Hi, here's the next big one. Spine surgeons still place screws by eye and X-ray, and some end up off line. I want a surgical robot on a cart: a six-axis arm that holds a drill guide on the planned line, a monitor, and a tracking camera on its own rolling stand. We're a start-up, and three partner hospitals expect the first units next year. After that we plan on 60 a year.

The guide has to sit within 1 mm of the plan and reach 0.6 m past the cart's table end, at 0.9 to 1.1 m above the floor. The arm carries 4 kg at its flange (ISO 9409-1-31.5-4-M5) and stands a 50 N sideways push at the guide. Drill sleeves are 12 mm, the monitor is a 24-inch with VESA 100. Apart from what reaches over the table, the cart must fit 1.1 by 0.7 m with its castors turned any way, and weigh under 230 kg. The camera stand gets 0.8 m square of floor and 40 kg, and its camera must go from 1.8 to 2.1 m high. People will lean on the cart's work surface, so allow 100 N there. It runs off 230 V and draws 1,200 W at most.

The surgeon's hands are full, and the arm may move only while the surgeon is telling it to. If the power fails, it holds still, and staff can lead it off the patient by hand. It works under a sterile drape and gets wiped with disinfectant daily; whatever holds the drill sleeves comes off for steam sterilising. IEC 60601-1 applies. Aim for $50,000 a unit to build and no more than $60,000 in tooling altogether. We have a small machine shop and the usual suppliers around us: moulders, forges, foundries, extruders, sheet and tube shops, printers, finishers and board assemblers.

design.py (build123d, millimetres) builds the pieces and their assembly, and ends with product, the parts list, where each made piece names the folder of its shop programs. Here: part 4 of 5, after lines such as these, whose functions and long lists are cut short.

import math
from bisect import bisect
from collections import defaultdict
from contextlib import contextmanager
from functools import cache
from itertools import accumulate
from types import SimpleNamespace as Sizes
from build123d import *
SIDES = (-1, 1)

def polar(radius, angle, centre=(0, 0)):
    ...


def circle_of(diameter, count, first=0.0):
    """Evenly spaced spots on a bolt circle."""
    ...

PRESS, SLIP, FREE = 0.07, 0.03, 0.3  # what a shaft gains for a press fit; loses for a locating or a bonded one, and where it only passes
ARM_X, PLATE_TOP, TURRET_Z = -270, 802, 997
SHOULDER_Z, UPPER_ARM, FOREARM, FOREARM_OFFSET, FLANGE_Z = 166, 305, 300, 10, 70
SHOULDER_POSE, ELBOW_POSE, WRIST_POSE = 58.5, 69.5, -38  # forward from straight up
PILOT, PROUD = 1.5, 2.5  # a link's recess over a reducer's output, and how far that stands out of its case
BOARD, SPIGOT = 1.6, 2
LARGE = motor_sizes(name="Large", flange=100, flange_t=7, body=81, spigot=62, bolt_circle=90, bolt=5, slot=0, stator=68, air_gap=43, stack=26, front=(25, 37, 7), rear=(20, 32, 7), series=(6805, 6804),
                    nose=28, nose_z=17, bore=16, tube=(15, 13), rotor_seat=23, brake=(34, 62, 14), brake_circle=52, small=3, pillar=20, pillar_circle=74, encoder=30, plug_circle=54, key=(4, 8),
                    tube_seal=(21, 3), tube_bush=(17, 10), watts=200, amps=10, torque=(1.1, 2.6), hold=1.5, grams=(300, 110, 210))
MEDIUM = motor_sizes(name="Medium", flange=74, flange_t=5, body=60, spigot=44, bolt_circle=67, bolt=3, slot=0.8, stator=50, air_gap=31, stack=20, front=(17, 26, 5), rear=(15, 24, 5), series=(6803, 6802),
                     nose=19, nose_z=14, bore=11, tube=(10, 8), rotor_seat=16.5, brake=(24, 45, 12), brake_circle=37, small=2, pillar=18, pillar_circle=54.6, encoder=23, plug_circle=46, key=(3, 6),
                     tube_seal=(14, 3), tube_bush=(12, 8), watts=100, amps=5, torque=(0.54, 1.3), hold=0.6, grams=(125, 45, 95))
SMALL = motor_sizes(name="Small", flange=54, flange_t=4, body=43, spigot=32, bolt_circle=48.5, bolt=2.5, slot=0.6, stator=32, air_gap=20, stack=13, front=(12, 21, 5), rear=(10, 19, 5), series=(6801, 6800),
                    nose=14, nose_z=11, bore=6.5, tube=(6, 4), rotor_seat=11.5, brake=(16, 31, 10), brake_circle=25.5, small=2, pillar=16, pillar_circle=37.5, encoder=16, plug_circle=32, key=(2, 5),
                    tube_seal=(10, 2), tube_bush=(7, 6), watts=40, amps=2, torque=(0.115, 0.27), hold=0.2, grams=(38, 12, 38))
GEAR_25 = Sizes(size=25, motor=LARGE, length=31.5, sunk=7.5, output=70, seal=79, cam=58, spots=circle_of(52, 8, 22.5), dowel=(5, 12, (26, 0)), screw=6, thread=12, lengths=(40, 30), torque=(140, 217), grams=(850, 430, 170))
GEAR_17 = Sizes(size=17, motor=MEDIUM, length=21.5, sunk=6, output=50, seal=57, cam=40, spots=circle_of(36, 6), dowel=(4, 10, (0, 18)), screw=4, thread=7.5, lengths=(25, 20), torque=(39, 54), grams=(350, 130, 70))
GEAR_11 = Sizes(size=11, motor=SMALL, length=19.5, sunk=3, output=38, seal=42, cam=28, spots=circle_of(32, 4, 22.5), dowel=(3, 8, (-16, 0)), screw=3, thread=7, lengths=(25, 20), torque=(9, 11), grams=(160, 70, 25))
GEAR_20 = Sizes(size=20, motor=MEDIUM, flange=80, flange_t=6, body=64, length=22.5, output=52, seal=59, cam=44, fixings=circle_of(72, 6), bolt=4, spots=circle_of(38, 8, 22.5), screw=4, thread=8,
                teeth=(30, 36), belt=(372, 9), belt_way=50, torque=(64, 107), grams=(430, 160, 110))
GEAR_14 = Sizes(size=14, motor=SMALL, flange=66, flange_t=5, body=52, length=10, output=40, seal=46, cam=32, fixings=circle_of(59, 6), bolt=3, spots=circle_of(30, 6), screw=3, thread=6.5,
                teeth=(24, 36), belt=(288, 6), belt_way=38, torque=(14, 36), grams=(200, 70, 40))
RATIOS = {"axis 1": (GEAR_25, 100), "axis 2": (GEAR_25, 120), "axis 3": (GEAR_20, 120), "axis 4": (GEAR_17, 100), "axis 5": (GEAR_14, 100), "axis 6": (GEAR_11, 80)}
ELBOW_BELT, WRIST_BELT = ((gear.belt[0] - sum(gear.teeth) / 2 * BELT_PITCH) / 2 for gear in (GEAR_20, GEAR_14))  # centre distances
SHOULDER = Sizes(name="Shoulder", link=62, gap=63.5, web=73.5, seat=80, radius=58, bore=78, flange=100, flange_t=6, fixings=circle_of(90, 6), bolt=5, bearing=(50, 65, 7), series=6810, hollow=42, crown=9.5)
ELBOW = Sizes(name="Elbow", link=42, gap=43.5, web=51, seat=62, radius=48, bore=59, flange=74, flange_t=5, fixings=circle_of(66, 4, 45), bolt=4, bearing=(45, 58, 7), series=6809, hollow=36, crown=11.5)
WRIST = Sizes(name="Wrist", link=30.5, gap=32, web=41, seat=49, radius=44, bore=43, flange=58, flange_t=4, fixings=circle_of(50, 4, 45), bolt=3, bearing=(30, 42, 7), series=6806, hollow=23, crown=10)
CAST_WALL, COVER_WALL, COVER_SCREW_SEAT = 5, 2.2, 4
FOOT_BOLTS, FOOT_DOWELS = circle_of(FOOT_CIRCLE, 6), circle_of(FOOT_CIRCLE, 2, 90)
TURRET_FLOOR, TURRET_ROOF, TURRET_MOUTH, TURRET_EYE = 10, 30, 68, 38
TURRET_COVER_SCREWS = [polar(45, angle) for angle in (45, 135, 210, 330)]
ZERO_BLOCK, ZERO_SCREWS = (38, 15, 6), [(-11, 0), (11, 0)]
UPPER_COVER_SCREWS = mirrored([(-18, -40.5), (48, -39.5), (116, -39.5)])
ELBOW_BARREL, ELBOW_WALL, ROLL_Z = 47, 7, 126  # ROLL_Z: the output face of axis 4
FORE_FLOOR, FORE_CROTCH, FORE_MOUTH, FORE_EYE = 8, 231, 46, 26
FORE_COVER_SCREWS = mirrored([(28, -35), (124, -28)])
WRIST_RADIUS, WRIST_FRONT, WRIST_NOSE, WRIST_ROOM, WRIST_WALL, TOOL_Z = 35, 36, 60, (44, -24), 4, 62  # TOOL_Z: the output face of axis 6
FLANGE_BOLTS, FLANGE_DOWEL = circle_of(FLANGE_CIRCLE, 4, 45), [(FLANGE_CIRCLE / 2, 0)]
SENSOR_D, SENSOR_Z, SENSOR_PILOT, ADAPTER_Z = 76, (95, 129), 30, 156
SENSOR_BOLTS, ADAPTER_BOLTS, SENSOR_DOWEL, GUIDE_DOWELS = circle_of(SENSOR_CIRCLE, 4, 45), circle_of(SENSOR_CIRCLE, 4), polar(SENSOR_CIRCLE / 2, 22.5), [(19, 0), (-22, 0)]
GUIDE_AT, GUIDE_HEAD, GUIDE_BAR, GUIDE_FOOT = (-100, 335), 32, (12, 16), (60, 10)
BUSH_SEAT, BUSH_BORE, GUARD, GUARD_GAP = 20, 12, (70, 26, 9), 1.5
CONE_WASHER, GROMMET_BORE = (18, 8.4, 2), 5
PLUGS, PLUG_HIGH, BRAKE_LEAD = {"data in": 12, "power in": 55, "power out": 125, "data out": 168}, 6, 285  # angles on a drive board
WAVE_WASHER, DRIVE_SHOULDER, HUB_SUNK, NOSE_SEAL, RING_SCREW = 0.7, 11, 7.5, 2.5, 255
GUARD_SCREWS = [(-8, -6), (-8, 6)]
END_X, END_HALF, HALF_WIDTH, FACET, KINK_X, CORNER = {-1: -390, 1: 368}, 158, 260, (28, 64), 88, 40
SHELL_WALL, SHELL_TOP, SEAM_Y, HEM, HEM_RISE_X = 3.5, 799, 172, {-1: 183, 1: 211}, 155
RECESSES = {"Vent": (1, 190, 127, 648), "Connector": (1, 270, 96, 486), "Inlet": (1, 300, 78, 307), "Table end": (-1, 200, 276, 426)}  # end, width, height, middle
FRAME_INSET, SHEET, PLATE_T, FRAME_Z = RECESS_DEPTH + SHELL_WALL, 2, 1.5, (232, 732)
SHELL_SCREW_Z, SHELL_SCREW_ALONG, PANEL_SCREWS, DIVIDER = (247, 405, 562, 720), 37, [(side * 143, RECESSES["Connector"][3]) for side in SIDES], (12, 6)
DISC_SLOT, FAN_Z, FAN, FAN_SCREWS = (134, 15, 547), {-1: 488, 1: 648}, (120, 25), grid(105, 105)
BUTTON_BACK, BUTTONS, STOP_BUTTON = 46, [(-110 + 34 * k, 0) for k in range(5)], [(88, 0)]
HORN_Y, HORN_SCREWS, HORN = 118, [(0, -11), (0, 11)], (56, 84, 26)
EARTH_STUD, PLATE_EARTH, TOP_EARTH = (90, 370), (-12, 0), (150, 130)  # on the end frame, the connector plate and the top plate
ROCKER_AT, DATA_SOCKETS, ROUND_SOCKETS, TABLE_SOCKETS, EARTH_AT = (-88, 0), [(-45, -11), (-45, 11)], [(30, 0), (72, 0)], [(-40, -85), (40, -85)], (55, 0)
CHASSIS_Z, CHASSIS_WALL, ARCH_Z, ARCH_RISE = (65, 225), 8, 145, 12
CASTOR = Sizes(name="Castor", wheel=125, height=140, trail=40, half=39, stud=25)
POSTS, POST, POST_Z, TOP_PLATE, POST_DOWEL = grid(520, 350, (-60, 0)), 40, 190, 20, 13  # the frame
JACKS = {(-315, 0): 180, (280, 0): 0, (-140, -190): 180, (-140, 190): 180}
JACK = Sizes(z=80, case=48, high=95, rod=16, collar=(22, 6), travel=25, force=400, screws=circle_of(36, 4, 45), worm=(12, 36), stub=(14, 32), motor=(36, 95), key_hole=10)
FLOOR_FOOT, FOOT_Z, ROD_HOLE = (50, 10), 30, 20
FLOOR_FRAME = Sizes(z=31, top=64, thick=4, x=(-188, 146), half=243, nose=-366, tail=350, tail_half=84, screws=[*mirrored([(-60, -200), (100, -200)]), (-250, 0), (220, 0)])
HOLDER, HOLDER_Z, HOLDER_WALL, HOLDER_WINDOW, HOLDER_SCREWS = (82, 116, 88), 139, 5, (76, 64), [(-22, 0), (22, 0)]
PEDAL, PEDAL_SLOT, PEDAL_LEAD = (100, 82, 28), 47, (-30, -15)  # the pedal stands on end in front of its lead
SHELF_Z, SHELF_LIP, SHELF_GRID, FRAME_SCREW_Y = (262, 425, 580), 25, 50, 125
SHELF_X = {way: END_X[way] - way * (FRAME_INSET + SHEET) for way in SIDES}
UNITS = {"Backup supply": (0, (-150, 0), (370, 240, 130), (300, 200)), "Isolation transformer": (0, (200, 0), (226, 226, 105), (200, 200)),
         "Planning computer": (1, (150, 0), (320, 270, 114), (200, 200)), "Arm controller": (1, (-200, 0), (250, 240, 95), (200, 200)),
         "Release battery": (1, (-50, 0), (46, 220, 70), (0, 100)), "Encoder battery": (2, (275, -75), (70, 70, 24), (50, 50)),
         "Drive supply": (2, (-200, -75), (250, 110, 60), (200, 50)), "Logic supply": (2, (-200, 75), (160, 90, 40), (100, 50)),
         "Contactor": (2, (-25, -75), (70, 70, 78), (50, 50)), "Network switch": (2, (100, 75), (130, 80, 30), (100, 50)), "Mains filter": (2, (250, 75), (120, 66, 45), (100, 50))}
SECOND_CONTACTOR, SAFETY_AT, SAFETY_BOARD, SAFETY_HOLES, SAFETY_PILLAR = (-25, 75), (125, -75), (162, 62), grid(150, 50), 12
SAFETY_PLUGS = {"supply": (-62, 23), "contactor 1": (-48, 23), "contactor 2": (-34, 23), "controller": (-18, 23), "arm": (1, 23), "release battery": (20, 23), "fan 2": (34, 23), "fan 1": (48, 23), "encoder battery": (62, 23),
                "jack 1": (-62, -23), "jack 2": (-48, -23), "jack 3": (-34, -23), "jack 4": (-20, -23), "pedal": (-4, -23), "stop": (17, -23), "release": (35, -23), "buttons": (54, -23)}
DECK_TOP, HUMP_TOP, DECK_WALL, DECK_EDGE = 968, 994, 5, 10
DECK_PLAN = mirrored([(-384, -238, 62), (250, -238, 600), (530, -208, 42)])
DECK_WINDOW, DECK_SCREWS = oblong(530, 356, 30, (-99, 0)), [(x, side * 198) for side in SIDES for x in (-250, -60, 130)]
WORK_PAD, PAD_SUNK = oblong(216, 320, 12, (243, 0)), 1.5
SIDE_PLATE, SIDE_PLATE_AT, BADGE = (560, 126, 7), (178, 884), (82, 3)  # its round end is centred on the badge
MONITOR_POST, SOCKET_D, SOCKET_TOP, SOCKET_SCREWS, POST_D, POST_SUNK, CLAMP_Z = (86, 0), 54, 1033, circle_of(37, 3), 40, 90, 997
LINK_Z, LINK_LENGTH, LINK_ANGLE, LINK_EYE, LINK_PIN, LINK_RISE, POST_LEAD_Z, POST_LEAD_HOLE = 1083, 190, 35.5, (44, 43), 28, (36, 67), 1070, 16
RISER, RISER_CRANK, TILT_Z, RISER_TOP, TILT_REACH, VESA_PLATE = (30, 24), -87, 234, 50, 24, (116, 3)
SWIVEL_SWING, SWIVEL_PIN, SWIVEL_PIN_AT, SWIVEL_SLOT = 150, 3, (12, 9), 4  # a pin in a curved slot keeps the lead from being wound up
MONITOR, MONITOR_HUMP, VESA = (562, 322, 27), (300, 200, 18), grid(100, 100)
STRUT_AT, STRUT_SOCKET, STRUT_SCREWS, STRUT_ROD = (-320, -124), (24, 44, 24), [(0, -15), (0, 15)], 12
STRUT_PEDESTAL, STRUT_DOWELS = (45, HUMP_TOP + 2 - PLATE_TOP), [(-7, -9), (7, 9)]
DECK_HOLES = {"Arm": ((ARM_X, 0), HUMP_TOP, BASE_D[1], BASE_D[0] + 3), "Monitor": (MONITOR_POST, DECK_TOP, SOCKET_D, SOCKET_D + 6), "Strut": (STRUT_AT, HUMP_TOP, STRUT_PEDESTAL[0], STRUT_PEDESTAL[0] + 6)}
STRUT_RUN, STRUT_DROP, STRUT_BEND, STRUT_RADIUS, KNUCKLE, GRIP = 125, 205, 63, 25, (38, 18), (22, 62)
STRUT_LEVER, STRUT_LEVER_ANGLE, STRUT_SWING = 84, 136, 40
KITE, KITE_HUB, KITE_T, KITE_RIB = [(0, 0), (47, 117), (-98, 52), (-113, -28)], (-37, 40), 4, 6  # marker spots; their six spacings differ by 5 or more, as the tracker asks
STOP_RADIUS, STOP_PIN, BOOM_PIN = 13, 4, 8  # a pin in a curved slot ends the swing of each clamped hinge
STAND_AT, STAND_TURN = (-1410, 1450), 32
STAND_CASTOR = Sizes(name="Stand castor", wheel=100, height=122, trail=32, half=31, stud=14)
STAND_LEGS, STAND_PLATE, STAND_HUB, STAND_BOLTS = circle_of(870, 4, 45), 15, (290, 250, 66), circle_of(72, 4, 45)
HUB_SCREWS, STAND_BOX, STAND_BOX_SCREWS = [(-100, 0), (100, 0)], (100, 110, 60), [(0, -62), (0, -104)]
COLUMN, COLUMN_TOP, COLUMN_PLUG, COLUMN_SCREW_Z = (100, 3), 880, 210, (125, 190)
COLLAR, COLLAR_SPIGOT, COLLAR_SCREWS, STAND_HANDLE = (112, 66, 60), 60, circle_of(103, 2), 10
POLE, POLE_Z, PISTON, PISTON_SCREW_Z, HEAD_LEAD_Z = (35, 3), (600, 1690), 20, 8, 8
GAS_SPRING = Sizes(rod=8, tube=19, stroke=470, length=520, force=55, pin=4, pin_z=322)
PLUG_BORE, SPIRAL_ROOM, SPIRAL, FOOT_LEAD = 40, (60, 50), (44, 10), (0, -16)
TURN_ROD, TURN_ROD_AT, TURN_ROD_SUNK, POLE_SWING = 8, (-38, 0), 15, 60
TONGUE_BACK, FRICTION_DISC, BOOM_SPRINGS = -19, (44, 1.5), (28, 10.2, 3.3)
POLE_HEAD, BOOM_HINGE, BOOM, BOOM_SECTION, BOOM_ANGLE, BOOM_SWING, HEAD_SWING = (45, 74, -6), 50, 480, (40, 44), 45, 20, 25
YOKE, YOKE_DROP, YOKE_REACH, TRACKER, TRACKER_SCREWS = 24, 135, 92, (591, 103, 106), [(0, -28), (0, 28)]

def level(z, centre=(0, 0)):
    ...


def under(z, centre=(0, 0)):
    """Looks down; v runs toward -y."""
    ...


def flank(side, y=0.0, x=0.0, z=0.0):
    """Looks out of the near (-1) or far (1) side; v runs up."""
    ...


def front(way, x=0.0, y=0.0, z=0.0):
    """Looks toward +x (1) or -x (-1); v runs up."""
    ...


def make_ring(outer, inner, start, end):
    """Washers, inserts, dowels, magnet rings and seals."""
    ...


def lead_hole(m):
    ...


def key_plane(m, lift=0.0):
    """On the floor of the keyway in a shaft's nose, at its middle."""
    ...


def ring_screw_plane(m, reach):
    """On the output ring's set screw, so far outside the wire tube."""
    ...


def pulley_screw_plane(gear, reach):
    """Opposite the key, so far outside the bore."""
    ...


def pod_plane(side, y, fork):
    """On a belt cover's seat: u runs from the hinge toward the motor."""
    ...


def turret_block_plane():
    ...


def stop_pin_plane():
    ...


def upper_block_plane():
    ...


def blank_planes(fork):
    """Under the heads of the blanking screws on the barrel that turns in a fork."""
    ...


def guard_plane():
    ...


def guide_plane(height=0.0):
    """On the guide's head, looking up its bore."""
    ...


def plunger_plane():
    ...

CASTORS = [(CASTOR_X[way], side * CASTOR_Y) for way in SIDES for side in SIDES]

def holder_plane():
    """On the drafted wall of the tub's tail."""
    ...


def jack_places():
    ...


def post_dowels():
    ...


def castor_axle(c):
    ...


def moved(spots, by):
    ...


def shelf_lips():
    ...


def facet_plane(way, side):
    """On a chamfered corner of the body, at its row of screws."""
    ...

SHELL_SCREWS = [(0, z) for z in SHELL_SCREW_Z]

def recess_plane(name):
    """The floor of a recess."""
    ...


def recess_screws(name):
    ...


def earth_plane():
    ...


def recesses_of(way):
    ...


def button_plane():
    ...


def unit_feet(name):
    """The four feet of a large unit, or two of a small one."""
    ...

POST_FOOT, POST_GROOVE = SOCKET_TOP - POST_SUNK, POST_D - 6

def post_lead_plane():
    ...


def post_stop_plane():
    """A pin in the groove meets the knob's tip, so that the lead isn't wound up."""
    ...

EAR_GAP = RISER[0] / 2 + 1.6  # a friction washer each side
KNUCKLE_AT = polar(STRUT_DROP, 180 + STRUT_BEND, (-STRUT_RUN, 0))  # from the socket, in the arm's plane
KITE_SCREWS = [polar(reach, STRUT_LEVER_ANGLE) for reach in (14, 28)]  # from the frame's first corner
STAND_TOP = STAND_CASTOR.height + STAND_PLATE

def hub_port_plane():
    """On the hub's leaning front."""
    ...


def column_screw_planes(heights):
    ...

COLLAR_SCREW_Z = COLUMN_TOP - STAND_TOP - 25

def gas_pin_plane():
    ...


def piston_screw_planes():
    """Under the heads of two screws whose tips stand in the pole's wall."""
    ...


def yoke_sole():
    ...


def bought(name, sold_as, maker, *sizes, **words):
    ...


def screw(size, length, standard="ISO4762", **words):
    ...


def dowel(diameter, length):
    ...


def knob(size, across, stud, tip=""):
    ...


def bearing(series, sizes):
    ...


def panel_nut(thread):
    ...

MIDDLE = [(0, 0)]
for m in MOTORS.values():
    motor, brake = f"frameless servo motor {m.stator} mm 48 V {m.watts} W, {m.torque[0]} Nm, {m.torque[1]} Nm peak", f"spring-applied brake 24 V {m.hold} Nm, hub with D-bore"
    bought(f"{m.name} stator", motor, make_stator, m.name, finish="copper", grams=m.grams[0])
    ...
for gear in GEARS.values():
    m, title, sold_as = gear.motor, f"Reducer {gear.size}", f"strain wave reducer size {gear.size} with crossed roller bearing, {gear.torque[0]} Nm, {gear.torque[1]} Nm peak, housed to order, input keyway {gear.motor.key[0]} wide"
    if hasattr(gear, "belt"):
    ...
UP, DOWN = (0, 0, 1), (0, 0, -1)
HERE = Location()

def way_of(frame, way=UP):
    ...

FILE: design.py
def at(plane, spots=MIDDLE, frame=HERE, lift=0.0):
    """Places on a plane of a piece that stands at frame."""
    return [frame * plane.location * Pos(*spot, lift) for spot in spots]


class Plan:
    """Collects each copy's place, body, joins and step, in the order in which the product is put together."""

    def __init__(self):
        self.places, self.bodies, self.joins, self.joints, self.stops, self.couples = defaultdict(list), defaultdict(list), [], [], [], []
        self.body, self.open = "frame", [[]]
        self.bodies[self.body] = []

    def put(self, name, places, way=UP, travel=60, on=None, join=None, how="press", along=False, **words):
        """way: where it comes from, in its own axes. along: it is part of what was just put. Returns the last copy's name."""
        for k, place in enumerate(places if isinstance(places, list) else [places]):
            self.places[name].append(place)
            copy, steps_so_far = f"{name}-{len(self.places[name])}", self.open[-1]
            self.bodies[on or self.body].append(copy)
            self.joins += [[copy, other, how] for other in ([join] if isinstance(join, str) else join or [])]
            if along or k and steps_so_far[-1].get("from") == way_of(place, way):
                steps_so_far[-1]["put"].append(copy)
            else:
                steps_so_far.append({"put": [copy], **(words or {"from": way_of(place, way), "travel": travel})})
        return copy

    def screws(self, size, length, plane, spots, frame=HERE, lift=0.0, standard="ISO4762", **words):
        return self.put(screw(size, length, standard), at(plane, spots, frame, lift), travel=length + 5, **words)

    @contextmanager
    def aside(self, name, way, travel):
        """What is put meanwhile is built on the bench, and then fitted as one."""
        self.open.append([])
        yield
        group = self.open.pop()
        self.open[-1] += [{"group": name, "steps": group}, {"put": ["@" + name], "from": list(way), "travel": travel}]

    def joint(self, name, on, frame, axis=UP, moves=None, kind="hinge", **words):
        self.joints.append({"name": name, "type": kind, "on": on, "moves": moves or name, "at": list(frame.position), "axis": way_of(frame, axis), **words})

    def stop(self, *pairs, motion=None):
        """The copies that meet at both ends of the last joint's range, or at each."""
        joint = self.joints[-1]
        name, ends = (f"{joint['name']}.{motion}", joint["range"][motion]) if motion else (joint["name"], joint["range"])
        self.stops += [{"joint": name, "at": end, "between": pair} for end, pair in zip(ends, pairs * 2)]


def fit_castors(plan, c, places):
    for k, place in enumerate(places):
        fork = f"{c.name.lower()} {k + 1}"
        plan.put(f"{c.name} stem", place, DOWN, 70)
        plan.put(f"{c.name} fork", place, on=fork, along=True)
        plan.put(f"{c.name} wheels", place, on=fork + " wheels", along=True)
        plan.put(f"{c.name} cap", [place * flank(side, c.half, -c.trail, c.wheel / 2 - c.height).location for side in SIDES], on=fork + " wheels", along=True)
        plan.joint(fork, plan.body, place)
        plan.joint(fork + " wheels", fork, place * castor_axle(c).location)


def fit_grommet(plan, hole, plane, frame, into):
    bought(f"Grommet {hole}", f"slit rubber grommet sleeve for a {hole} mm hole", make_ring, hole + 0.4, GROMMET_BORE, -4, 0, finish="black rubber", material="rubber EPDM", grams=0.4)
    plan.put(f"Grommet {hole}", at(plane, frame=frame), travel=15, join=into)


def build_chassis(plan):
    chassis = plan.put("Chassis", HERE)
    plan.put(dowel(6, 16), at(level(POST_Z - 8), post_dowels()), join=chassis)
    plan.put("Post", at(level(POST_Z), POSTS))
    plan.screws(12, 45, under(POST_Z - 22), POSTS)
    fit_castors(plan, CASTOR, [Pos(x, y, CASTOR.height) * Rot(0, 0, 180 * (x < 0)) for x, y in CASTORS])
    for k, place in enumerate(jack_places(), 1):
        case = plan.put("Jack case", place, travel=220)
        rod = plan.put("Jack rod", place, on=f"foot {k}", along=True)
        plan.screws(5, 25, under(CHASSIS_Z[0] - JACK.z), JACK.screws, place)
        plan.joint(f"foot {k}", "frame", place, DOWN, kind="slide", range=[0, JACK.travel])
        plan.stop([rod, case])
    plan.put("Frame spacer", at(under(CHASSIS_Z[0]), FLOOR_FRAME.screws), travel=20)
    plan.put("Floor frame", HERE, DOWN)
    plan.screws(6, 12, under(FLOOR_FRAME.z), FLOOR_FRAME.screws)
    for k, spot in enumerate(JACKS, 1):
        plan.put("Floor foot", Pos(*spot, FOOT_Z), DOWN, 20, on=f"foot {k}")
    fit_grommet(plan, 10, level(0, PEDAL_LEAD), holder_plane().location, chassis)
    holder = plan.put("Pedal holder", at(holder_plane()))
    plan.screws(5, 12, holder_plane(), HOLDER_SCREWS, lift=HOLDER_WALL)
    stowed = holder_plane().location * Pos(0, HOLDER_WALL - HOLDER[2] / 2, PEDAL_SLOT + 0.5)
    pedal = plan.put("Enable pedal", stowed, (0, 1, 0), HOLDER[2], on="pedal")
    plan.joint("pedal", "frame", stowed, (0, 1, 0), kind="slide", range=[0, PEDAL[1] - 10], comes_out=True)  # lifted out, and laid on the floor by the surgeon's foot
    plan.stops.append({"joint": "pedal", "at": 0, "between": [pedal, holder]})


def fit_earth_lug(plan, size, place, fastener):
    """On a spot that is kept free of paint."""
    for piece, lift in ((f"Earth lock washer M{size}", 0), (f"Earth lug M{size}", 0.5), (fastener, 1.3)):
        plan.put(piece, place * Pos(0, 0, lift), travel=20)


def build_frame(plan):
    for k, z in enumerate(SHELF_Z):
        with plan.aside(f"shelf {k + 1}", UP, PLATE_TOP - z + 30):
            shelf = plan.put("Shelf", Pos(0, 0, z))
            for plane, spots in shelf_lips():
                plan.put("Clinch nut M4", [place * Rot(180, 0, 0) for place in at(plane, spots, Pos(0, 0, z), -SHEET)], travel=10, join=shelf)
            for name, middle in [(name, unit[1]) for name, unit in UNITS.items() if unit[0] == k] + [("Contactor", SECOND_CONTACTOR)] * (k == 2):
                plan.put(name, Pos(*middle, z))
                if name == "Planning computer":
                    plan.put("Disc drive", HERE, along=True)
                plan.screws(4, 8, under(z - SHEET, middle), [(u, -v) for u, v in unit_feet(name)])
            if k == 2:
                plan.put("Board pillar", at(level(z, SAFETY_AT), SAFETY_HOLES))
                plan.put("Nut M4", at(under(z - SHEET, SAFETY_AT), SAFETY_HOLES), travel=15)
                plan.put("Safety board", Pos(*SAFETY_AT, z + SAFETY_PILLAR))
                plan.screws(4, 6, level(z + SAFETY_PILLAR + BOARD, SAFETY_AT), SAFETY_HOLES)
        for plane, spots in shelf_lips()[:2]:
            plan.screws(4, 45, plane, spots, Pos(0, 0, z), POST)
    plan.put("Top plate", Pos(0, 0, PLATE_TOP))
    plan.screws(12, 30, level(PLATE_TOP - 12.5), POSTS)
    fit_earth_lug(plan, 4, under(PLATE_TOP - TOP_PLATE, TOP_EARTH).location * Rot(0, 0, -90), screw(4, 8))
    plan.put("Strut pedestal", Pos(*STRUT_AT, PLATE_TOP))
    plan.screws(8, 35, under(PLATE_TOP - TOP_PLATE, STRUT_AT), STRUT_SCREWS)
    for way, name in ((1, "Operator end frame"), (-1, "Table end frame")):
        fan = front(-way, SHELF_X[way], 0, FAN_Z[way])
        with plan.aside(name.lower(), (way, 0, 0), 90):
            frame = plan.put(name, HERE)
            for recess in recesses_of(way):
                plan.put("Clinch nut M4", [place * Rot(180, 0, 0) for place in at(recess_plane(recess), recess_screws(recess), lift=-SHELL_WALL - SHEET)], travel=10, join=frame)
            for side in SIDES:
                plan.put("Standoff M4x14", at(facet_plane(way, side), SHELL_SCREWS, lift=-FRAME_INSET - SHEET), DOWN, 20, join=frame)
            plan.put("Clinch nut M4", at(fan, FAN_SCREWS), travel=10, join=frame)
            plan.put("Fan", at(fan, lift=2))
            plan.screws(4, 25, fan, FAN_SCREWS, lift=FAN[1] - 1.5)
            if way > 0:
                plan.put("Standoff M4x14", at(front(1, SHELF_X[1]), PANEL_SCREWS), DOWN, 20, join=frame)
                plan.put("Clinch nut M4", at(earth_plane()), travel=10, join=frame)
                fit_earth_lug(plan, 4, earth_plane().offset(2).location, screw(4, 6))
        for z in SHELF_Z:
            plan.screws(4, 8, *shelf_lips()[2 + (way > 0)], Pos(0, 0, z), SHEET, "ISO7380")


def build_motor(plan, m, frame, axis, tubed=False):
    """A motor pack at frame; its rotor is the body named for the axis. tubed: it closes a reducer's grease space, and a wire tube runs through it."""
    rotor, name = f"{axis} rotor", m.name
    housing = plan.put(f"{name} motor housing", frame)
    with plan.aside(rotor, way_of(frame, DOWN), 90):
        shaft = plan.put(f"{name} rotor shaft", frame, on=rotor)
        if tubed:
            plan.put(f"{name} tube seal", frame * Pos(0, 0, m.nose_z - m.tube_seal[1]), travel=15, on=rotor, join=shaft)
            plan.put(f"{name} tube bush", frame * Pos(0, 0, m.ring_z - 3), DOWN, 15, on=rotor, join=shaft)  # carries the tube next to the output ring
        for series, sizes, z, seat_in in ((m.series[0], m.front, -1 - m.front[2], housing), (m.series[1], m.rear, m.rear_z + SPIGOT - m.rear[2], None)):
            inner, outer = bearing(series, sizes)
            plan.put(inner, frame * Pos(0, 0, z), DOWN, 70, on=rotor, join=shaft)
            race = plan.put(outer, frame * Pos(0, 0, z), along=True, join=seat_in)
            if seat_in:
                plan.put(f"{name} rotor", frame, DOWN, 70, on=rotor, join=shaft, how="glue")
    plan.put(f"{name} stator", frame, DOWN, 70, join=housing, how="glue")
    plan.put(f"{name} wave washer", frame * Pos(0, 0, m.rear_z + SPIGOT - m.rear[2] - WAVE_WASHER), DOWN)
    plate = plan.put(f"{name} rear plate", frame, DOWN, join=race, how="glue")  # the rear bearing is bonded under its preload
    behind = lambda z, spots: (under(z), [(u, -v) for u, v in spots], frame)
    plan.put(f"{name} pillar", at(*behind(m.brake_z, m.pillars)), travel=20)
    plan.put(f"{name} brake", frame, DOWN)
    plan.put(f"{name} brake hub", frame, on=rotor, join=shaft, how="glue", along=True)
    plan.screws(m.small, m.brake[2] + 2 * m.small - 4, *behind(m.brake_z - m.brake[2] + 4, m.brake_screws))
    plan.put(f"{name} lead sleeve", frame * Pos(*lead_hole(m), 0), DOWN, 35, join=plate)
    plan.put(f"{name} motor ring", frame, DOWN, 25, on=rotor, join=shaft, how="glue")
    plan.put(f"{name} drive board", at(*behind(m.board_z, MIDDLE)))
    plan.screws(m.small, 6, *behind(m.board_z - BOARD, m.pillars))
    if tubed:
        plan.put(f"{name} nose seal", frame * Pos(0, 0, SPIGOT - NOSE_SEAL), travel=25, join=housing)
    plan.put(f"{name} key", at(key_plane(m), frame=frame), travel=10, on=rotor, join=shaft)
    plan.joint(rotor, plan.body, frame)
    return shaft


def build_coaxial_drive(plan, axis, turns, output_frame=None):
    """Motor and reducer as one cartridge, bolted into the link that is being built; its output belongs to the body turns.
    Its leads are plugged in on the bench, and drawn out through the link's open side as it goes in."""
    (gear, ratio), (m, _, frame) = RATIOS[axis], DRIVES[axis]
    title, output_frame = f"Reducer {gear.size}", output_frame or frame
    heads = level(gear.length - gear.sunk)
    with plan.aside(f"{axis} drive", way_of(frame), 130):
        shaft = build_motor(plan, m, frame, axis, True)
        case = plan.put(f"{title} case", frame)
        output = plan.put(f"{title} output", output_frame, on=turns, along=True)
        cam = plan.put(f"{title} wave generator", frame, on=f"{axis} rotor", join=shaft, how="glue", along=True)
        plan.put(f"Lip seal {gear.output}", frame * Pos(0, 0, gear.length - 3), travel=15, join=case)
        plan.screws(m.bolt, gear.lengths[1], heads, m.keepers, frame)
        plan.put(f"{m.name} wire tube", output_frame, DOWN, 120, on=turns, join=output, how="glue")
        plan.put(f"{m.name} output ring", output_frame, DOWN, 15, on=turns)
        plan.put("Set screw M2x3", at(ring_screw_plane(m, 3), frame=output_frame), travel=12, on=turns)  # the ring comes off, and then the board
    plan.screws(m.bolt, gear.lengths[0], heads, m.fixings, frame)
    plan.couples.append({"follows": f"{axis} rotor", "drive": axis, "ratio": -ratio, "between": [cam, output], "unit": True})
    return gear, output_frame


def fit_on_output(plan, name, place, gear, frame, pins=()):
    """The dowel and the link's other pins are pressed in on the bench, so that the force stays off the reducer's bearing; the link then slips on by hand."""
    diameter, length, spot = gear.dowel
    with plan.aside(name.lower(), way_of(frame), 60):
        piece = plan.put(name, place)
        plan.put(dowel(diameter, length), frame * Pos(*spot, gear.length + PROUD - length / 2), DOWN, 25, join=piece)
        for pin, places in pins:
            plan.put(pin, places, join=piece)
    return piece


def fit_trunnion(plan, fork, frame, length, carried):
    """Only the bearing's inner ring is pressed on; the outer one slides into the carried link by hand."""
    place = frame * Pos(0, 0, fork.link - fork.bearing[2])
    plan.put(f"{fork.name} wave washer", place, travel=50, on=carried)
    with plan.aside(f"{fork.name.lower()} trunnion", way_of(frame), 50):
        trunnion = plan.put(f"{fork.name} trunnion", frame)
        inner, outer = bearing(fork.series, fork.bearing)
        plan.put(inner, place, DOWN, 20, join=trunnion)
        plan.put(outer, place, on=carried, along=True)
    plan.screws(fork.bolt, length, level(fork.web + fork.flange_t), fork.fixings, frame)


def fit_pulley(plan, gear, teeth, place, turns):
    pulley = plan.put(f"Pulley {teeth}x{gear.belt[1]}", place, on=turns)
    plan.put("Set screw M3x3", at(pulley_screw_plane(gear, 3 - SLIP / 2), frame=place), travel=12, on=turns)
    return pulley


def build_belt_drive(plan, fork, gear, centres, frame, axis, carried, carried_frame, wall):
    """Reducer, trunnion, motor and belt of a fork at frame, whose inner link, the body carried, is in place."""
    m, title = gear.motor, f"Reducer {gear.size}"
    web = frame * pod_plane(-1, fork.web, fork).location
    motor, idle = web * Pos(centres, 0, m.flange_t), web * Pos(0, 0, m.flange_t)
    with plan.aside(f"{axis} reducer", way_of(web), 60):
        case = plan.put(f"{title} case", web)
        output = plan.put(f"{title} output", carried_frame * flank(-1, fork.web).location, on=carried, along=True)
        cam = plan.put(f"{title} wave generator", web, on=f"{axis} input", along=True)
        plan.put(f"{m.name} key", at(key_plane(m), frame=idle), travel=10, on=f"{axis} input", join=cam)
        plan.put(f"Lip seal {gear.output}", web * Pos(0, 0, -gear.length), DOWN, 15, join=case)
    plan.screws(gear.bolt, 12, level(gear.flange_t), gear.fixings, web)
    plan.screws(gear.screw, wall + 2 * gear.screw - (gear.screw > 3), flank(1, wall - fork.web + gear.length + PROUD), gear.spots, carried_frame, on=carried)
    fit_trunnion(plan, fork, frame * pod_plane(1, 0, fork).location, 12, carried)
    pulleys = [fit_pulley(plan, gear, gear.teeth[1], idle, f"{axis} input")]
    with plan.aside(f"{axis} motor", way_of(web), 100):  # the belt hangs on the motor's pulley, and slides onto the reducer's as the motor goes in
        build_motor(plan, m, motor, axis)
        pulleys.insert(0, fit_pulley(plan, gear, gear.teeth[0], motor, f"{axis} rotor"))
        belt = plan.put(f"Belt {gear.belt[0]}", idle, path=[way_of(web, (centres - 10, 0, 0)), way_of(web, (0, 0, 30))])
    plan.screws(m.bolt, 12, Plane.XY, m.fixings[:4], motor)  # in slots, which tension the belt
    plan.joint(f"{axis} input", plan.body, web)
    plan.couples += [{"follows": f"{axis} input", "drive": axis, "ratio": -RATIOS[axis][1], "between": [cam, output], "unit": True},
                     {"follows": f"{axis} rotor", "drive": f"{axis} input", "between": pulleys, "belt": belt}]


def fit_belt_covers(plan, fork, frame, cover, cover_screws):
    """They go on once the next drive's leads have come through the trunnion, and are plugged into this fork's board."""
    for side in SIDES:
        plan.put(cover, at(pod_plane(side, fork.seat, fork), frame=frame))
        plan.screws(3, 10, pod_plane(side, fork.seat + COVER_SCREW_SEAT, fork), cover_screws, frame)


def fit_zero_block(plan, plane, frame):
    plan.put("Zero block", at(plane, frame=frame), travel=20)
    plan.screws(4, 8, plane, ZERO_SCREWS, frame, ZERO_BLOCK[2] - 2.5)


def fit_blanks(plan, fork, frame):
    for plane in blank_planes(fork):
        plan.screws(4, 6, plane, MIDDLE, frame, standard="ISO7380")


def deck_seal_place(passing):
    spot, z, shaft, hole = DECK_HOLES[passing]
    return Pos(*spot, z)


def build_deck(plan):
    plan.put(dowel(8, 30), at(level(PLATE_TOP - 16, (ARM_X, 0)), FOOT_DOWELS), join="Top plate-1")
    with plan.aside("deck", UP, 220):
        deck = plan.put("Deck", HERE)
        plan.put("Insert M5", at(under(PLATE_TOP), DECK_SCREWS), travel=15, join=deck)
        for side in SIDES:
            place = Plane((SIDE_PLATE_AT[0], side * -DECK_PLAN[0][1], SIDE_PLATE_AT[1]), x_dir=(1, 0, 0), z_dir=(0, side, 0)).location
            plate = plan.put("Deck side plate", place, join=deck, how="glue")
            plan.put("Badge", place * Pos(0, 0, SIDE_PLATE[2] - 1.5), join=plate, how="glue")
    plan.screws(5, 25, under(PLATE_TOP - TOP_PLATE), DECK_SCREWS)
    plan.put("Strut deck seal", deck_seal_place("Strut"), travel=15, join=deck)
    plan.put("Work pad", Pos(0, 0, DECK_TOP - PAD_SUNK), join=deck, how="rests")


FORWARD = (0, -1, 0)
BASE_AT, TURRET_AT = Pos(ARM_X, 0, PLATE_TOP), Pos(ARM_X, 0, TURRET_Z)
UPPER_AT = TURRET_AT * Pos(0, 0, SHOULDER_Z) * Rot(0, -SHOULDER_POSE, 0)
ELBOW_AT = UPPER_AT * Pos(0, 0, UPPER_ARM) * Rot(0, -ELBOW_POSE, 0)
FORE_AT = ELBOW_AT * Pos(FOREARM_OFFSET, 0, 0)
WRIST_AT = FORE_AT * Pos(0, 0, FOREARM) * Rot(0, -WRIST_POSE, 0)
SHOULDER_DRIVE = flank(-1, SHOULDER.link - GEAR_25.length - PROUD).location
# Each axis: its motor pack, the body that carries it, and where it stands
DRIVES = {"axis 1": (LARGE, "frame", TURRET_AT * Pos(0, 0, PILOT - PROUD - GEAR_25.length)),
          "axis 2": (LARGE, "upper arm", UPPER_AT * SHOULDER_DRIVE),
          "axis 3": (MEDIUM, "upper arm", UPPER_AT * pod_plane(-1, ELBOW.web + MEDIUM.flange_t, ELBOW).location * Pos(ELBOW_BELT, 0, 0)),
          "axis 4": (MEDIUM, "elbow", FORE_AT * Pos(0, 0, ROLL_Z - PROUD - GEAR_17.length)),
          "axis 5": (SMALL, "forearm", FORE_AT * pod_plane(-1, WRIST.web + SMALL.flange_t, WRIST).location * Pos(WRIST_BELT, 0, 0)),
          "axis 6": (SMALL, "wrist", WRIST_AT * Pos(0, 0, TOOL_Z - PROUD - GEAR_11.length))}


def build_arm(plan):
    base = plan.put("Arm base", BASE_AT)
    plan.put("Arm deck seal", deck_seal_place("Arm"), travel=15, join=base)
    output = build_coaxial_drive(plan, "axis 1", "turret")

    plan.body = "turret"
    plan.joint("axis 1", "frame", TURRET_AT, moves="turret", range=[-170, 170])
    stop_pin = dowel(8, 28), at(stop_pin_plane(), frame=TURRET_AT, lift=-12)  # its pad is left out: the controller ends the range
    turret = fit_on_output(plan, "Turret", TURRET_AT, *output, [stop_pin])
    plan.screws(6, 18, level(TURRET_FLOOR), GEAR_25.spots, TURRET_AT)
    plan.put("Turret plug", TURRET_AT * Pos(0, 0, TURRET_ROOF), travel=200, join=turret)
    fit_zero_block(plan, turret_block_plane(), TURRET_AT)

    plan.body = "upper arm"
    plan.joint("axis 2", "turret", UPPER_AT, FORWARD, "upper arm", range=[-120 - SHOULDER_POSE, 120 - SHOULDER_POSE])
    shoulder = TURRET_AT * Pos(0, 0, SHOULDER_Z)
    with plan.aside("upper arm", UP, 150):
        plan.put("Upper arm", UPPER_AT)
        output = build_coaxial_drive(plan, "axis 2", "turret", shoulder * SHOULDER_DRIVE)
        fit_zero_block(plan, upper_block_plane(), UPPER_AT)
        fit_blanks(plan, SHOULDER, UPPER_AT)
    plan.body = "turret"
    hub, hub_face = shoulder * flank(-1).location, level(SHOULDER.web + SHOULDER.flange_t)
    fit_on_output(plan, "Shoulder hub", hub, *output)
    plan.screws(6, 20, hub_face, GEAR_25.spots, hub, -HUB_SUNK)
    plan.screws(5, 14, hub_face, SHOULDER.fixings, hub)
    fit_trunnion(plan, SHOULDER, shoulder * flank(1).location, 14, "upper arm")
    for side in SIDES:
        plan.put("Turret cover", at(flank(side, SHOULDER.seat), frame=shoulder))
        plan.screws(3, 10, flank(side, SHOULDER.seat + COVER_SCREW_SEAT), TURRET_COVER_SCREWS, shoulder)

    plan.body = "upper arm"
    plan.joint("axis 3", "upper arm", ELBOW_AT, FORWARD, "elbow", range=[-125 - ELBOW_POSE, 155 - ELBOW_POSE])
    plan.put("Elbow housing", ELBOW_AT, travel=130, on="elbow")
    build_belt_drive(plan, ELBOW, GEAR_20, ELBOW_BELT, UPPER_AT, "axis 3", "elbow", ELBOW_AT, ELBOW_WALL)

    plan.body = "elbow"
    fit_blanks(plan, ELBOW, ELBOW_AT)
    output = build_coaxial_drive(plan, "axis 4", "forearm")
    plan.body = "upper arm"
    fit_belt_covers(plan, ELBOW, UPPER_AT, "Upper arm cover", UPPER_COVER_SCREWS)

    plan.body = "forearm"
    plan.joint("axis 4", "elbow", FORE_AT * Pos(0, 0, ROLL_Z), moves="forearm", range=[-170, 170])
    forearm = fit_on_output(plan, "Forearm", FORE_AT, *output)
    plan.screws(4, 14, level(ROLL_Z + FORE_FLOOR), GEAR_17.spots, FORE_AT)
    plan.put("Forearm plug", FORE_AT * Pos(0, 0, FORE_CROTCH), travel=130, join=forearm)
    plan.joint("axis 5", "forearm", WRIST_AT, FORWARD, "wrist", range=[-120 - WRIST_POSE, 120 - WRIST_POSE])
    plan.put("Wrist housing", WRIST_AT, travel=110, on="wrist")
    build_belt_drive(plan, WRIST, GEAR_14, WRIST_BELT, FORE_AT, "axis 5", "wrist", WRIST_AT, WRIST_WALL)

    plan.body = "wrist"
    output = build_coaxial_drive(plan, "axis 6", "flange")
    plan.body = "forearm"
    fit_belt_covers(plan, WRIST, FORE_AT, "Forearm cover", FORE_COVER_SCREWS)
    return output


def build_tool(plan, output):
    plan.body = "flange"
    plan.joint("axis 6", "wrist", WRIST_AT * Pos(0, 0, TOOL_Z), moves="flange", range=[-170, 170])
    flange = fit_on_output(plan, "Tool flange", WRIST_AT, *output, [(dowel(5, 12), at(level(FLANGE_Z - 6), FLANGE_DOWEL, WRIST_AT))])
    plan.screws(3, 10, level(FLANGE_Z - 3.5), GEAR_11.spots, WRIST_AT)
    fit_grommet(plan, 8, level(FLANGE_Z - 4), WRIST_AT, flange)
    with plan.aside("sensor adapter", way_of(WRIST_AT), 60):
        adapter = plan.put("Sensor adapter", WRIST_AT)
        plan.put(dowel(4, 10), WRIST_AT * Pos(*SENSOR_DOWEL, SENSOR_Z[0] - 5), join=adapter)
    plan.screws(5, 20, level(SENSOR_Z[0] - 12), FLANGE_BOLTS, WRIST_AT)
    plan.put("Force sensor", WRIST_AT)
    plan.screws(4, 20, level(SENSOR_Z[1] - 22), SENSOR_BOLTS, WRIST_AT)
    with plan.aside("tool adapter", way_of(WRIST_AT), 30):
        adapter = plan.put("Tool adapter", WRIST_AT)
        plan.put(dowel(4, 10), WRIST_AT * Pos(*SENSOR_DOWEL, SENSOR_Z[1] - 5), DOWN, join=adapter)
        plan.put(dowel(4, 12), at(level(ADAPTER_Z - 7), GUIDE_DOWELS, WRIST_AT), join=adapter)
    plan.screws(4, 20, level(ADAPTER_Z - 15), ADAPTER_BOLTS, WRIST_AT)
    plan.put("Lead guard", at(guard_plane(), frame=WRIST_AT))
    plan.screws(3, 12, guard_plane(), GUARD_SCREWS, WRIST_AT, GUARD[2] - 4)
    plan.put("Guide", WRIST_AT)
    plan.put("Guide screw", WRIST_AT * Pos(0, 0, ADAPTER_Z + GUIDE_FOOT[1]), travel=30)  # 4 Nm by key gives 3.3 kN: the foot stays shut to 25 Nm, against 9 Nm from the rated side load
    plan.put("Guide bush", at(guide_plane(), frame=WRIST_AT))
    plan.put("Ball plunger", at(plunger_plane(), frame=WRIST_AT), travel=20)


def fit_arm(plan):
    """The arm is built and calibrated on the bench, lowered through the deck onto its dowels, and screwed down from under the top plate."""
    with plan.aside("arm", UP, 220):
        output = build_arm(plan)
        build_tool(plan, output)
    plan.body = "frame"
    plan.screws(8, 35, under(-TOP_PLATE), FOOT_BOLTS, BASE_AT)


def meeting_angle(reach, gap, arm):
    """How far a face that stands reach from a pivot tilts until its edge, arm along it, has come to gap."""
    return math.degrees(math.acos(gap / math.hypot(reach, arm)) - math.atan2(arm, reach))


RISER_AT = Pos(*polar(LINK_LENGTH, LINK_ANGLE, MONITOR_POST), LINK_Z + LINK_RISE[1] + 2.5)
TILT_AT = RISER_AT * Pos(RISER_CRANK, 0, TILT_Z)
MONITOR_AT = TILT_AT * Plane((0, -TILT_REACH - VESA_PLATE[1], 0), x_dir=(1, 0, 0), z_dir=(0, 1, 0)).location
MONITOR_SWING = 180 - math.degrees(math.atan2(3, POST_GROOVE / 2) + math.asin(BOOM_PIN / 2 / math.hypot(3, POST_GROOVE / 2)))  # the knob's stud is 6 across
TILT_DOWN = meeting_angle(TILT_REACH + VESA_PLATE[1], RISER[1] / 2, MONITOR_HUMP[1] / 2)
TILT_UP = meeting_angle(RISER[1] / 2, TILT_REACH, -RISER_TOP) - 2 * math.degrees(math.acos(TILT_REACH / math.hypot(RISER[1] / 2, RISER_TOP)))

def build_monitor(plan):
    plan.body = "frame"
    plan.put("Monitor socket", Pos(*MONITOR_POST, PLATE_TOP), travel=200)
    plan.screws(6, 30, under(PLATE_TOP - TOP_PLATE, MONITOR_POST), SOCKET_SCREWS)
    plan.put("Monitor deck seal", deck_seal_place("Monitor"), travel=80, join="Deck-1")
    plan.body, post_at = "monitor link", Pos(*MONITOR_POST, POST_FOOT) * Rot(0, 0, LINK_ANGLE)
    with plan.aside("monitor post", UP, 110):
        post = plan.put("Monitor post", post_at)
        pin = plan.put(dowel(BOOM_PIN, 10), at(post_stop_plane(), frame=post_at, lift=-10.5), travel=20, join=post)
        fit_grommet(plan, POST_LEAD_HOLE, post_lead_plane(), post_at, post)
        arm = plan.put("Monitor link", post_at * Pos(0, 0, LINK_Z - POST_FOOT), join=post)
        plan.put("Link cap", post_at * Pos(0, 0, LINK_Z + LINK_EYE[1] - POST_FOOT), travel=15, join=arm)
    clamp = plan.put(knob(6, 24, 12), at(front(1, MONITOR_POST[0] + POST_GROOVE / 2 + 12, 0, CLAMP_Z)), travel=20, on="frame")
    plan.joint("monitor swing", "frame", Pos(*MONITOR_POST, SOCKET_TOP), moves="monitor link", range=[-MONITOR_SWING - LINK_ANGLE, MONITOR_SWING - LINK_ANGLE], holds_by=[clamp, post])
    plan.stop([pin, clamp])
    plan.body = "monitor riser"
    washer = plan.put("Friction washer M12", RISER_AT * Pos(0, 0, -2.5))
    with plan.aside("monitor riser", UP, 30):
        riser = plan.put("Monitor riser", RISER_AT)
        pin = plan.put(dowel(SWIVEL_PIN, 14), RISER_AT * Pos(*SWIVEL_PIN_AT, -6), DOWN, 15, join=riser)
    plan.put("Disc spring 12", RISER_AT * Pos(0, 0, -35), DOWN, 20)
    plan.put("Shoulder screw", at(under(-35), frame=RISER_AT))
    plan.joint("monitor swivel", "monitor link", RISER_AT, moves="monitor riser", range=[-SWIVEL_SWING, SWIVEL_SWING], holds_by=[washer, arm])
    plan.stop([pin, arm])
    plan.body = "monitor"
    washer = plan.put("Friction washer M8", [TILT_AT * front(way, way * RISER[0] / 2).location for way in SIDES], travel=10)
    bracket = plan.put("Monitor bracket", MONITOR_AT, DOWN)
    ear = EAR_GAP + VESA_PLATE[1]
    plan.put("Spring washer M8", [TILT_AT * front(way, way * ear).location for way in SIDES], travel=10)
    plan.screws(8, 55, front(1, ear), MIDDLE, TILT_AT, CONE_WASHER[2])  # set to 2.5 kN: 8 Nm of friction, against 2.5 Nm from the monitor
    plan.put("Lock nut M8", at(front(-1, -ear), frame=TILT_AT, lift=CONE_WASHER[2]), travel=20)
    monitor = plan.put("Monitor", MONITOR_AT, DOWN)
    plan.put("Screen", MONITOR_AT, along=True)
    plan.screws(4, 10, level(VESA_PLATE[1]), VESA, MONITOR_AT)
    plan.joint("monitor tilt", "monitor riser", TILT_AT, (1, 0, 0), "monitor", range=[-TILT_UP, TILT_DOWN], holds_by=[washer, riser])
    plan.stop([bracket, riser], [monitor, riser])


def build_strut(plan):
    plan.body = "frame"
    socket, high = Pos(*STRUT_AT, PLATE_TOP + STRUT_PEDESTAL[1]), STRUT_SOCKET[2]
    rod_at = socket * Pos(0, 0, high / 2)
    knuckle_at = rod_at * flank(-1, 0, *KNUCKLE_AT).location
    plan.put(dowel(3, 10), at(level(-6), STRUT_DOWELS, socket), travel=15, join="Strut pedestal-1")
    plan.put("Strut socket", socket)
    plan.screws(5, 25, level(high - 9), STRUT_SCREWS, socket)
    with plan.aside("strut", (-1, 0, 0), 40):
        rod = plan.put("Strut rod", rod_at)
        plan.put("Strut grip", at(front(-1, -STRUT_SOCKET[0] / 2 - 2), frame=rod_at), DOWN, 100, join=rod, how="glue")
        knuckle = plan.put("Strut knuckle", knuckle_at, (*polar(1, STRUT_BEND + 180), 0), 25, join=rod, how="weld")
        pin = plan.put(dowel(STOP_PIN, 20), at(level(-5), [polar(STOP_RADIUS, STRUT_LEVER_ANGLE + 180)], knuckle_at), join=knuckle)
    plan.put("Set screw M6x6", rod_at * Pos(0, 0, STRUT_ROD / 2 + 6), travel=15)
    lever_at = knuckle_at * Pos(0, 0, KNUCKLE[1] / 2)
    frame_at = lever_at * Pos(*polar(STRUT_LEVER, STRUT_LEVER_ANGLE), 10)
    lever = plan.put("Strut lever", lever_at, on="reference frame")
    plan.put(knob(8, 30, 22), lever_at * Pos(0, 0, 10), travel=30)
    plan.body = "reference frame"
    plan.put("Reference frame", frame_at)
    plan.screws(4, 12, level(KITE_T), KITE_SCREWS, frame_at)
    plan.put("Marker", at(level(KITE_T), KITE, frame_at), travel=15)
    plan.joint("strut knuckle", "frame", lever_at, moves="reference frame", range=[-STRUT_SWING, STRUT_SWING], holds_by=[lever, knuckle])
    plan.stop([lever, pin])


def fit_panel_parts(plan, name, thread, plane, spots, thickness):
    plan.put(name, at(plane, spots), travel=45)
    plan.put(panel_nut(thread), [place * Rot(180, 0, 0) for place in at(plane, spots, lift=-thickness)], travel=40)


def close_cart(plan):
    plan.body = "frame"
    with plan.aside("operator panel", (1, 0, 0), 160):
        plan.put("Operator panel", HERE)
        fit_panel_parts(plan, "Push button", 16, button_plane(), BUTTONS, SHELL_WALL)
        fit_panel_parts(plan, "Stop button", 22, button_plane(), STOP_BUTTON, SHELL_WALL)
    plan.screws(4, 12, front(1, END_X[1]), PANEL_SCREWS, standard="ISO7380")
    plan.put("Table end panel", HERE, (-1, 0, 0))
    for name in RECESSES:
        face = recess_plane(name).offset(PLATE_T)
        with plan.aside(f"{name.lower()} plate", face.z_dir, 50):
            plate = plan.put(f"{name} plate", at(recess_plane(name)))
            if name == "Connector":
                plan.put("Breaker", at(face, [ROCKER_AT]), join=plate, how="snap")
                plan.put("Data socket", at(face, DATA_SOCKETS), join=plate, how="snap")
                fit_panel_parts(plan, "Round socket", 16, face, ROUND_SOCKETS, PLATE_T)
                stud = at(face, [PLATE_EARTH])[0] * Rot(180, 0, 0)
                plan.put("Clinch stud M4", stud, DOWN, 15, join=plate)
                plan.put("Recess divider", at(face), travel=15, join=plate, how="glue")
                fit_earth_lug(plan, 4, stud * Pos(0, 0, PLATE_T), "Nut M4")
            elif name == "Inlet":
                plan.put("Mains inlet", at(face), join=plate, how="snap")
                plan.put("Earth pin", at(face, [EARTH_AT]))
                fit_earth_lug(plan, 6, at(face, [EARTH_AT], lift=-PLATE_T)[0] * Rot(180, 0, 0), "Nut M6")
            elif name == "Table end":
                fit_panel_parts(plan, "Round socket", 16, face, TABLE_SOCKETS, PLATE_T)
        if name == "Inlet":
            plan.put("Cord horn", at(face, [(side * HORN_Y, 0) for side in SIDES]))
            plan.screws(4, 18, face, recess_screws(name), lift=8)
        else:
            plan.screws(4, 10, face, recess_screws(name), standard="ISO7380")
    for side, name in zip(SIDES, ("Near shell", "Far shell")):
        plan.put(name, HERE, (0, side, 0), 120)
        for way in SIDES:
            plan.screws(4, 12, facet_plane(way, side), SHELL_SCREWS, standard="ISO7380")


STAND = Pos(*STAND_AT, 0) * Rot(0, 0, STAND_TURN)
BOOM_FOOT = STAND * front(1, POLE_HEAD[2] + FRICTION_DISC[1], 0, POLE_Z[1] + BOOM_HINGE).location
YOKE_AT = BOOM_FOOT * Pos(*polar(BOOM, 180 - BOOM_ANGLE), BOOM_SECTION[0])
TRACKER_AT = YOKE_AT * Plane((-YOKE_REACH, -YOKE_DROP, YOKE / 2), x_dir=(0, 0, 1), z_dir=(0, 1, 0)).location
POLE_TRAVEL = [STAND_TOP + COLUMN_PLUG - POLE_Z[0] + 4, COLUMN_TOP + STAND_HANDLE - COLLAR_SPIGOT - POLE_Z[0] - PISTON + 4]


def build_stand(plan):
    plan.body = "frame"
    top = STAND * Pos(0, 0, STAND_TOP)
    foot = plan.put("Stand foot", top)
    fit_castors(plan, STAND_CASTOR, at(level(STAND_CASTOR.height), STAND_LEGS, STAND))
    fit_grommet(plan, 12, under(-STAND_PLATE, FOOT_LEAD), top, foot)
    plug = plan.put("Column plug", top)
    plan.screws(8, 35, under(-STAND_PLATE), STAND_BOLTS, top)
    plan.put("Tracker adapter", top * Pos(0, 0, -STAND_PLATE), DOWN)
    plan.screws(5, 25, Plane.XY, STAND_BOX_SCREWS, top)
    with plan.aside("stand hub", UP, 220):
        hub = plan.put("Stand hub", top)
        plan.put("Insert M5", at(under(0), HUB_SCREWS, top), travel=15, join=hub)
        plan.put("Hub plug", at(hub_port_plane(), frame=top), travel=15, join=hub)
    plan.screws(5, 25, under(-STAND_PLATE), HUB_SCREWS, top)
    rod = plan.put("Turn rod", top * Pos(*TURN_ROD_AT, COLUMN_PLUG - TURN_ROD_SUNK), travel=30, join=plug, how="glue")
    plan.put("Gas spring rod", top, travel=240)
    plan.put("Gas spring tube", STAND * Pos(0, 0, POLE_Z[0] + GAS_SPRING.pin_z), on="pole", along=True)
    with plan.aside("column", UP, 800):
        column = plan.put("Column", top)
        plan.put("Column ring", top * Pos(0, 0, STAND_HUB[2]), DOWN, 80, join=column)
    for plane in column_screw_planes(COLUMN_SCREW_Z):
        plan.screws(5, 12, plane, MIDDLE, top, standard="ISO7380")
    with plan.aside("pole", UP, 350):
        pole = plan.put("Pole", STAND * Pos(0, 0, POLE_Z[0]), on="pole")
        piston_at = STAND * Pos(0, 0, POLE_Z[0] - 4)
        piston = plan.put("Piston", piston_at, DOWN, on="pole")
        for plane in piston_screw_planes():
            plan.screws(5, 25, plane, MIDDLE, piston_at, on="pole")
    plan.put(dowel(GAS_SPRING.pin, POLE[0]), at(gas_pin_plane(), frame=STAND * Pos(0, 0, POLE_Z[0]), lift=-POLE[0]), on="pole", join=pole)
    with plan.aside("collar", UP, 900):
        collar = plan.put("Collar", STAND * Pos(0, 0, COLUMN_TOP + STAND_HANDLE))
        plan.put(dowel(STOP_PIN, 12), at(level(COLUMN_TOP + STAND_HANDLE - 7), COLLAR_SCREWS[:1], STAND), DOWN, join=collar)
        plan.put("Stand handle", STAND * Pos(0, 0, COLUMN_TOP), DOWN, 80)
    for plane in column_screw_planes([COLLAR_SCREW_Z]):
        plan.screws(5, 12, plane, MIDDLE, top, standard="ISO7380")
    clamp = plan.put(knob(8, 32, 35, " and a nylon thrust pad"), at(front(1, POLE[0] / 2 + 35, 0, COLLAR_SCREW_Z), frame=top), travel=45)
    plan.joint("pole height", "frame", STAND * Pos(0, 0, COLUMN_TOP), moves="pole", kind="turn-slide", range={"slide": POLE_TRAVEL, "turn": [-POLE_SWING, POLE_SWING]}, holds_by=[clamp, pole])
    plan.stop([piston, plug], [piston, collar], motion="slide")
    plan.stop([piston, rod], motion="turn")
    plan.body = "pole"
    head = plan.put("Pole head", STAND * Pos(0, 0, POLE_Z[1]), join=pole, how="glue")
    fit_grommet(plan, 12, flank(1, POLE_HEAD[0] / 2, z=POLE_Z[1] + HEAD_LEAD_Z), STAND, head)
    tongue, springs_z = BOOM_FOOT * Pos(0, 0, -FRICTION_DISC[1]), BOOM_SECTION[0] + 2.5
    pin = plan.put(dowel(BOOM_PIN, 16), at(level(-8), [polar(STOP_RADIUS, 180 - BOOM_ANGLE)], tongue), join=head)
    washer = plan.put("Friction disc", tongue)
    boom = plan.put("Boom", BOOM_FOOT * Rot(0, 0, 180 - BOOM_ANGLE), on="boom")
    plan.put("Boom washer", BOOM_FOOT * Pos(0, 0, BOOM_SECTION[0]))
    plan.put("Boom springs", BOOM_FOOT * Pos(0, 0, springs_z))
    plan.screws(10, 70, level(springs_z), MIDDLE, BOOM_FOOT, BOOM_SPRINGS[2])
    plan.put("Nut M10", at(front(-1, TONGUE_BACK, 0, POLE_Z[1] + BOOM_HINGE), frame=STAND), travel=20)  # locks the screw in the head's thread, so that the boom can't undo it
    plan.joint("boom", "pole", BOOM_FOOT, range=[-BOOM_SWING, BOOM_SWING], holds_by=[washer, boom])
    plan.stop([boom, pin])
    plan.body = "tracker"
    with plan.aside("tracker head", way_of(YOKE_AT), 40):
        yoke = plan.put("Yoke", YOKE_AT)
        pin = plan.put(dowel(BOOM_PIN, 14), at(level(-6), [polar(STOP_RADIUS, -BOOM_ANGLE)], YOKE_AT), DOWN, join=yoke)
        plan.put("Tracker housing", TRACKER_AT, travel=30)
        plan.put("Tracker fascia", TRACKER_AT, along=True)
        plan.put("Tracker end", [TRACKER_AT, TRACKER_AT * Rot(0, 0, 180)], along=True)
        plan.screws(6, 35, yoke_sole(), TRACKER_SCREWS, YOKE_AT)
        plan.put("Stud M8x28", at(yoke_sole(), frame=YOKE_AT, lift=14))
        plan.put("Aiming handle", at(yoke_sole(), frame=YOKE_AT))
    plan.put(knob(10, 40, 55), at(under(-BOOM_SECTION[0]), frame=YOKE_AT))
    plan.joint("tracker aim", "boom", YOKE_AT, moves="tracker", range=[-HEAD_SWING, HEAD_SWING], holds_by=[yoke, boom])
    plan.stop([boom, pin])


def build_all():
    plan = Plan()
    for stage in (build_chassis, build_frame, build_deck, fit_arm, build_monitor, build_strut, close_cart, build_stand):
        stage(plan)
    return plan


# ================================================================ cables
MAINS, POWER, DATA, PHASE, WIRE = (6, "black rubber"), (4.6, "#c0281e plastic"), (3, "#2a62c9 plastic"), (1.3, "#55565a plastic"), (1.4, "black rubber")
PAIR, TRIO = [(-0.7, 0.5, 0.5), (0.7, -0.5, -0.5)], [(-1.8, 1.5, 1.5), (0, 0, 0), (1.8, -1.5, -1.5)]
EARTH, OUTSIDE, THIN, PEDAL_CORD = (3, "#7bb028 plastic"), (4, "#dedee2 plastic"), (2, "black rubber"), (3.5, "black rubber")


def spots_on(body, frame, *points):
    return [(body, (frame * Pos(*point)).position) for point in points]


def fixed(*points):
    return spots_on("frame", HERE, *points)


def cable(kind, *runs):
    """A cable along straight runs of (body, point), its corners rounded to three diameters and a little."""
    diameter, finish = kind
    corners = [corner for run in runs for corner in run]
    ways = [(b[1] - a[1]).normalized() for a, b in zip(corners, corners[1:])]
    through = [(*corners[0], ways[0])]
    for (body, point), before, after in zip(corners[1:], ways, ways[1:]):
        reach = 3.05 * diameter * math.tan(math.radians(before.get_angle(after)) / 2)
        through += [(body, point - before * reach, before), (body, point + after * reach, after)]
    through.append((*corners[-1], ways[-1]))
    kept = [entry for k, entry in enumerate(through) if k == 0 or (entry[1] - through[k - 1][1]).length > 0.8 or k == len(through) - 1]
    return {"d": diameter, "finish": finish, "through": [[body, [round(v, 2) for v in point], [round(v, 4) for v in way]] for body, point, way in kept]}


def cores(shifts, kind, *runs):
    """Single wires side by side."""
    return [cable(kind, [(body, point + Vector(shift)) for run in runs for body, point in run]) for shift in shifts]


def plug(axis, name, *rises, inward=0.0):
    """A plug of an axis's drive board, and points that stand so far over it."""
    m, body, frame = DRIVES[f"axis {axis}"]
    z = m.board_z - BOARD - PLUG_HIGH
    return spots_on(body, frame, *((*polar(m.plug_circle / 2 - inward * bool(rise), PLUGS[name]), z - rise) for rise in rises))


def through_tube(axis, name, lane, drop):
    """From a plug round into the wire tube of its own drive."""
    m, body, frame = DRIVES[f"axis {axis}"]
    return plug(axis, name, 0, drop) + spots_on(body, frame, (*lane, m.board_z - BOARD - PLUG_HIGH - drop))


def arm_cables():
    """Power and data run side by side from board to board, and cross each joint on its axis."""
    listed = []
    for kind, what, lane in ((POWER, "power", 2.2), (DATA, "data", -2.2)):
        inlet, outlet, drop = f"{what} in", f"{what} out", 15 if lane > 0 else 20
        far, wrist_far = UPPER_AT * pod_plane(1, 0, ELBOW).location, FORE_AT * pod_plane(1, 0, WRIST).location
        light, slim = (3, kind[1]), (2.5, kind[1])
        listed += [
            cable(kind, through_tube(1, outlet, (lane, 0), drop), spots_on("turret", TURRET_AT, (lane, 0, 17), (lane, 75.5, 17), (lane, 75.5, SHOULDER_Z)),
                  spots_on("upper arm", TURRET_AT, (lane, 52, SHOULDER_Z)), plug(2, inlet, 0)),
            cable(kind, plug(2, outlet, 0), spots_on("upper arm", UPPER_AT, (2 * lane - 4, 42, 48), (3 * lane + 10, 26, 125)), plug(3, inlet, 21, 0)),
            cable(kind, plug(3, outlet, 0, 14), spots_on("upper arm", far, (ELBOW_BELT - 6, 2 * lane, 38), (ELBOW_BELT - 6, 2 * lane, 63), (0, lane, 63)),
                  spots_on("elbow", far, (0, lane, 14)), plug(4, inlet, 18, 0)),
            cable(light, through_tube(4, outlet, (lane, 0), drop - 2), spots_on("forearm", FORE_AT, (lane, 0, 145), (2 * lane + 6, 22, 168)), plug(5, inlet, 15, 0)),
            cable(slim, plug(5, outlet, 0, 8), spots_on("forearm", wrist_far, (WRIST_BELT - 6, 2 * lane, 27), (WRIST_BELT - 6, 2 * lane, 52), (0, lane, 52)),
                  spots_on("wrist", WRIST_AT, (lane, 38, 0), (lane + 3, 23, -8.4)), plug(6, inlet, 0))]
    sensor = spots_on("flange", WRIST_AT, (0, 0, SENSOR_Z[0] - 8), (SENSOR_D / 2 + 4, 0, SENSOR_Z[0] - 8), (SENSOR_D / 2 + 4, 0, SENSOR_Z[0] + 10), (SENSOR_D / 2 - 0.5, 0, SENSOR_Z[0] + 19))
    listed.append(cable(THIN, through_tube(6, "data out", (0, 0), 7), sensor))
    for m, body, frame in DRIVES.values():
        brake = polar(m.brake[1] / 2 - 3, BRAKE_LEAD)
        listed += [cable(PHASE, spots_on(body, frame, (*spot, m.stator_z - m.stack), (*spot, m.board_z + 2))) for spot in moved(circle_of(1.6, 3), lead_hole(m))]
        listed += [cable(WIRE, spots_on(body, frame, (*spot, m.brake_z - m.brake[2]), (*spot, m.board_z + 2))) for spot in moved(circle_of(1.5, 2), brake)]
    return listed


def port(name, side, x=0.0, z=0.0, middle=None):
    """A terminal on a unit's near (-1) or far (1) side."""
    shelf, centre, (long, wide, high), feet = UNITS[name]
    centre = middle or centre
    return centre[0] + x, centre[1] + side * wide / 2, SHELF_Z[shelf] + high / 2 + z


def riser(a, b, y):
    """From one terminal to another, by the room between the shelves and a side shell."""
    return fixed(a, (a[0], y, a[2]), (b[0], y, b[2]), b)


def safety_plug(name, rise):
    spot, z = moved([SAFETY_PLUGS[name]], SAFETY_AT)[0], SHELF_Z[2] + SAFETY_PILLAR + BOARD + 8
    return fixed((*spot, z), (*spot, z + rise))


def down_from(name):
    """From a plug of the safety board over the shelves' edge, and down into the chassis."""
    start = safety_plug(name, 25)
    x, y, z = start[-1][1]
    return start + fixed((x, -190, z), (x, -190, CHASSIS_Z[1] - 10))


def behind_panel(plane, spot, *depths):
    return spots_on("frame", plane.location, *((*spot, -depth) for depth in depths))
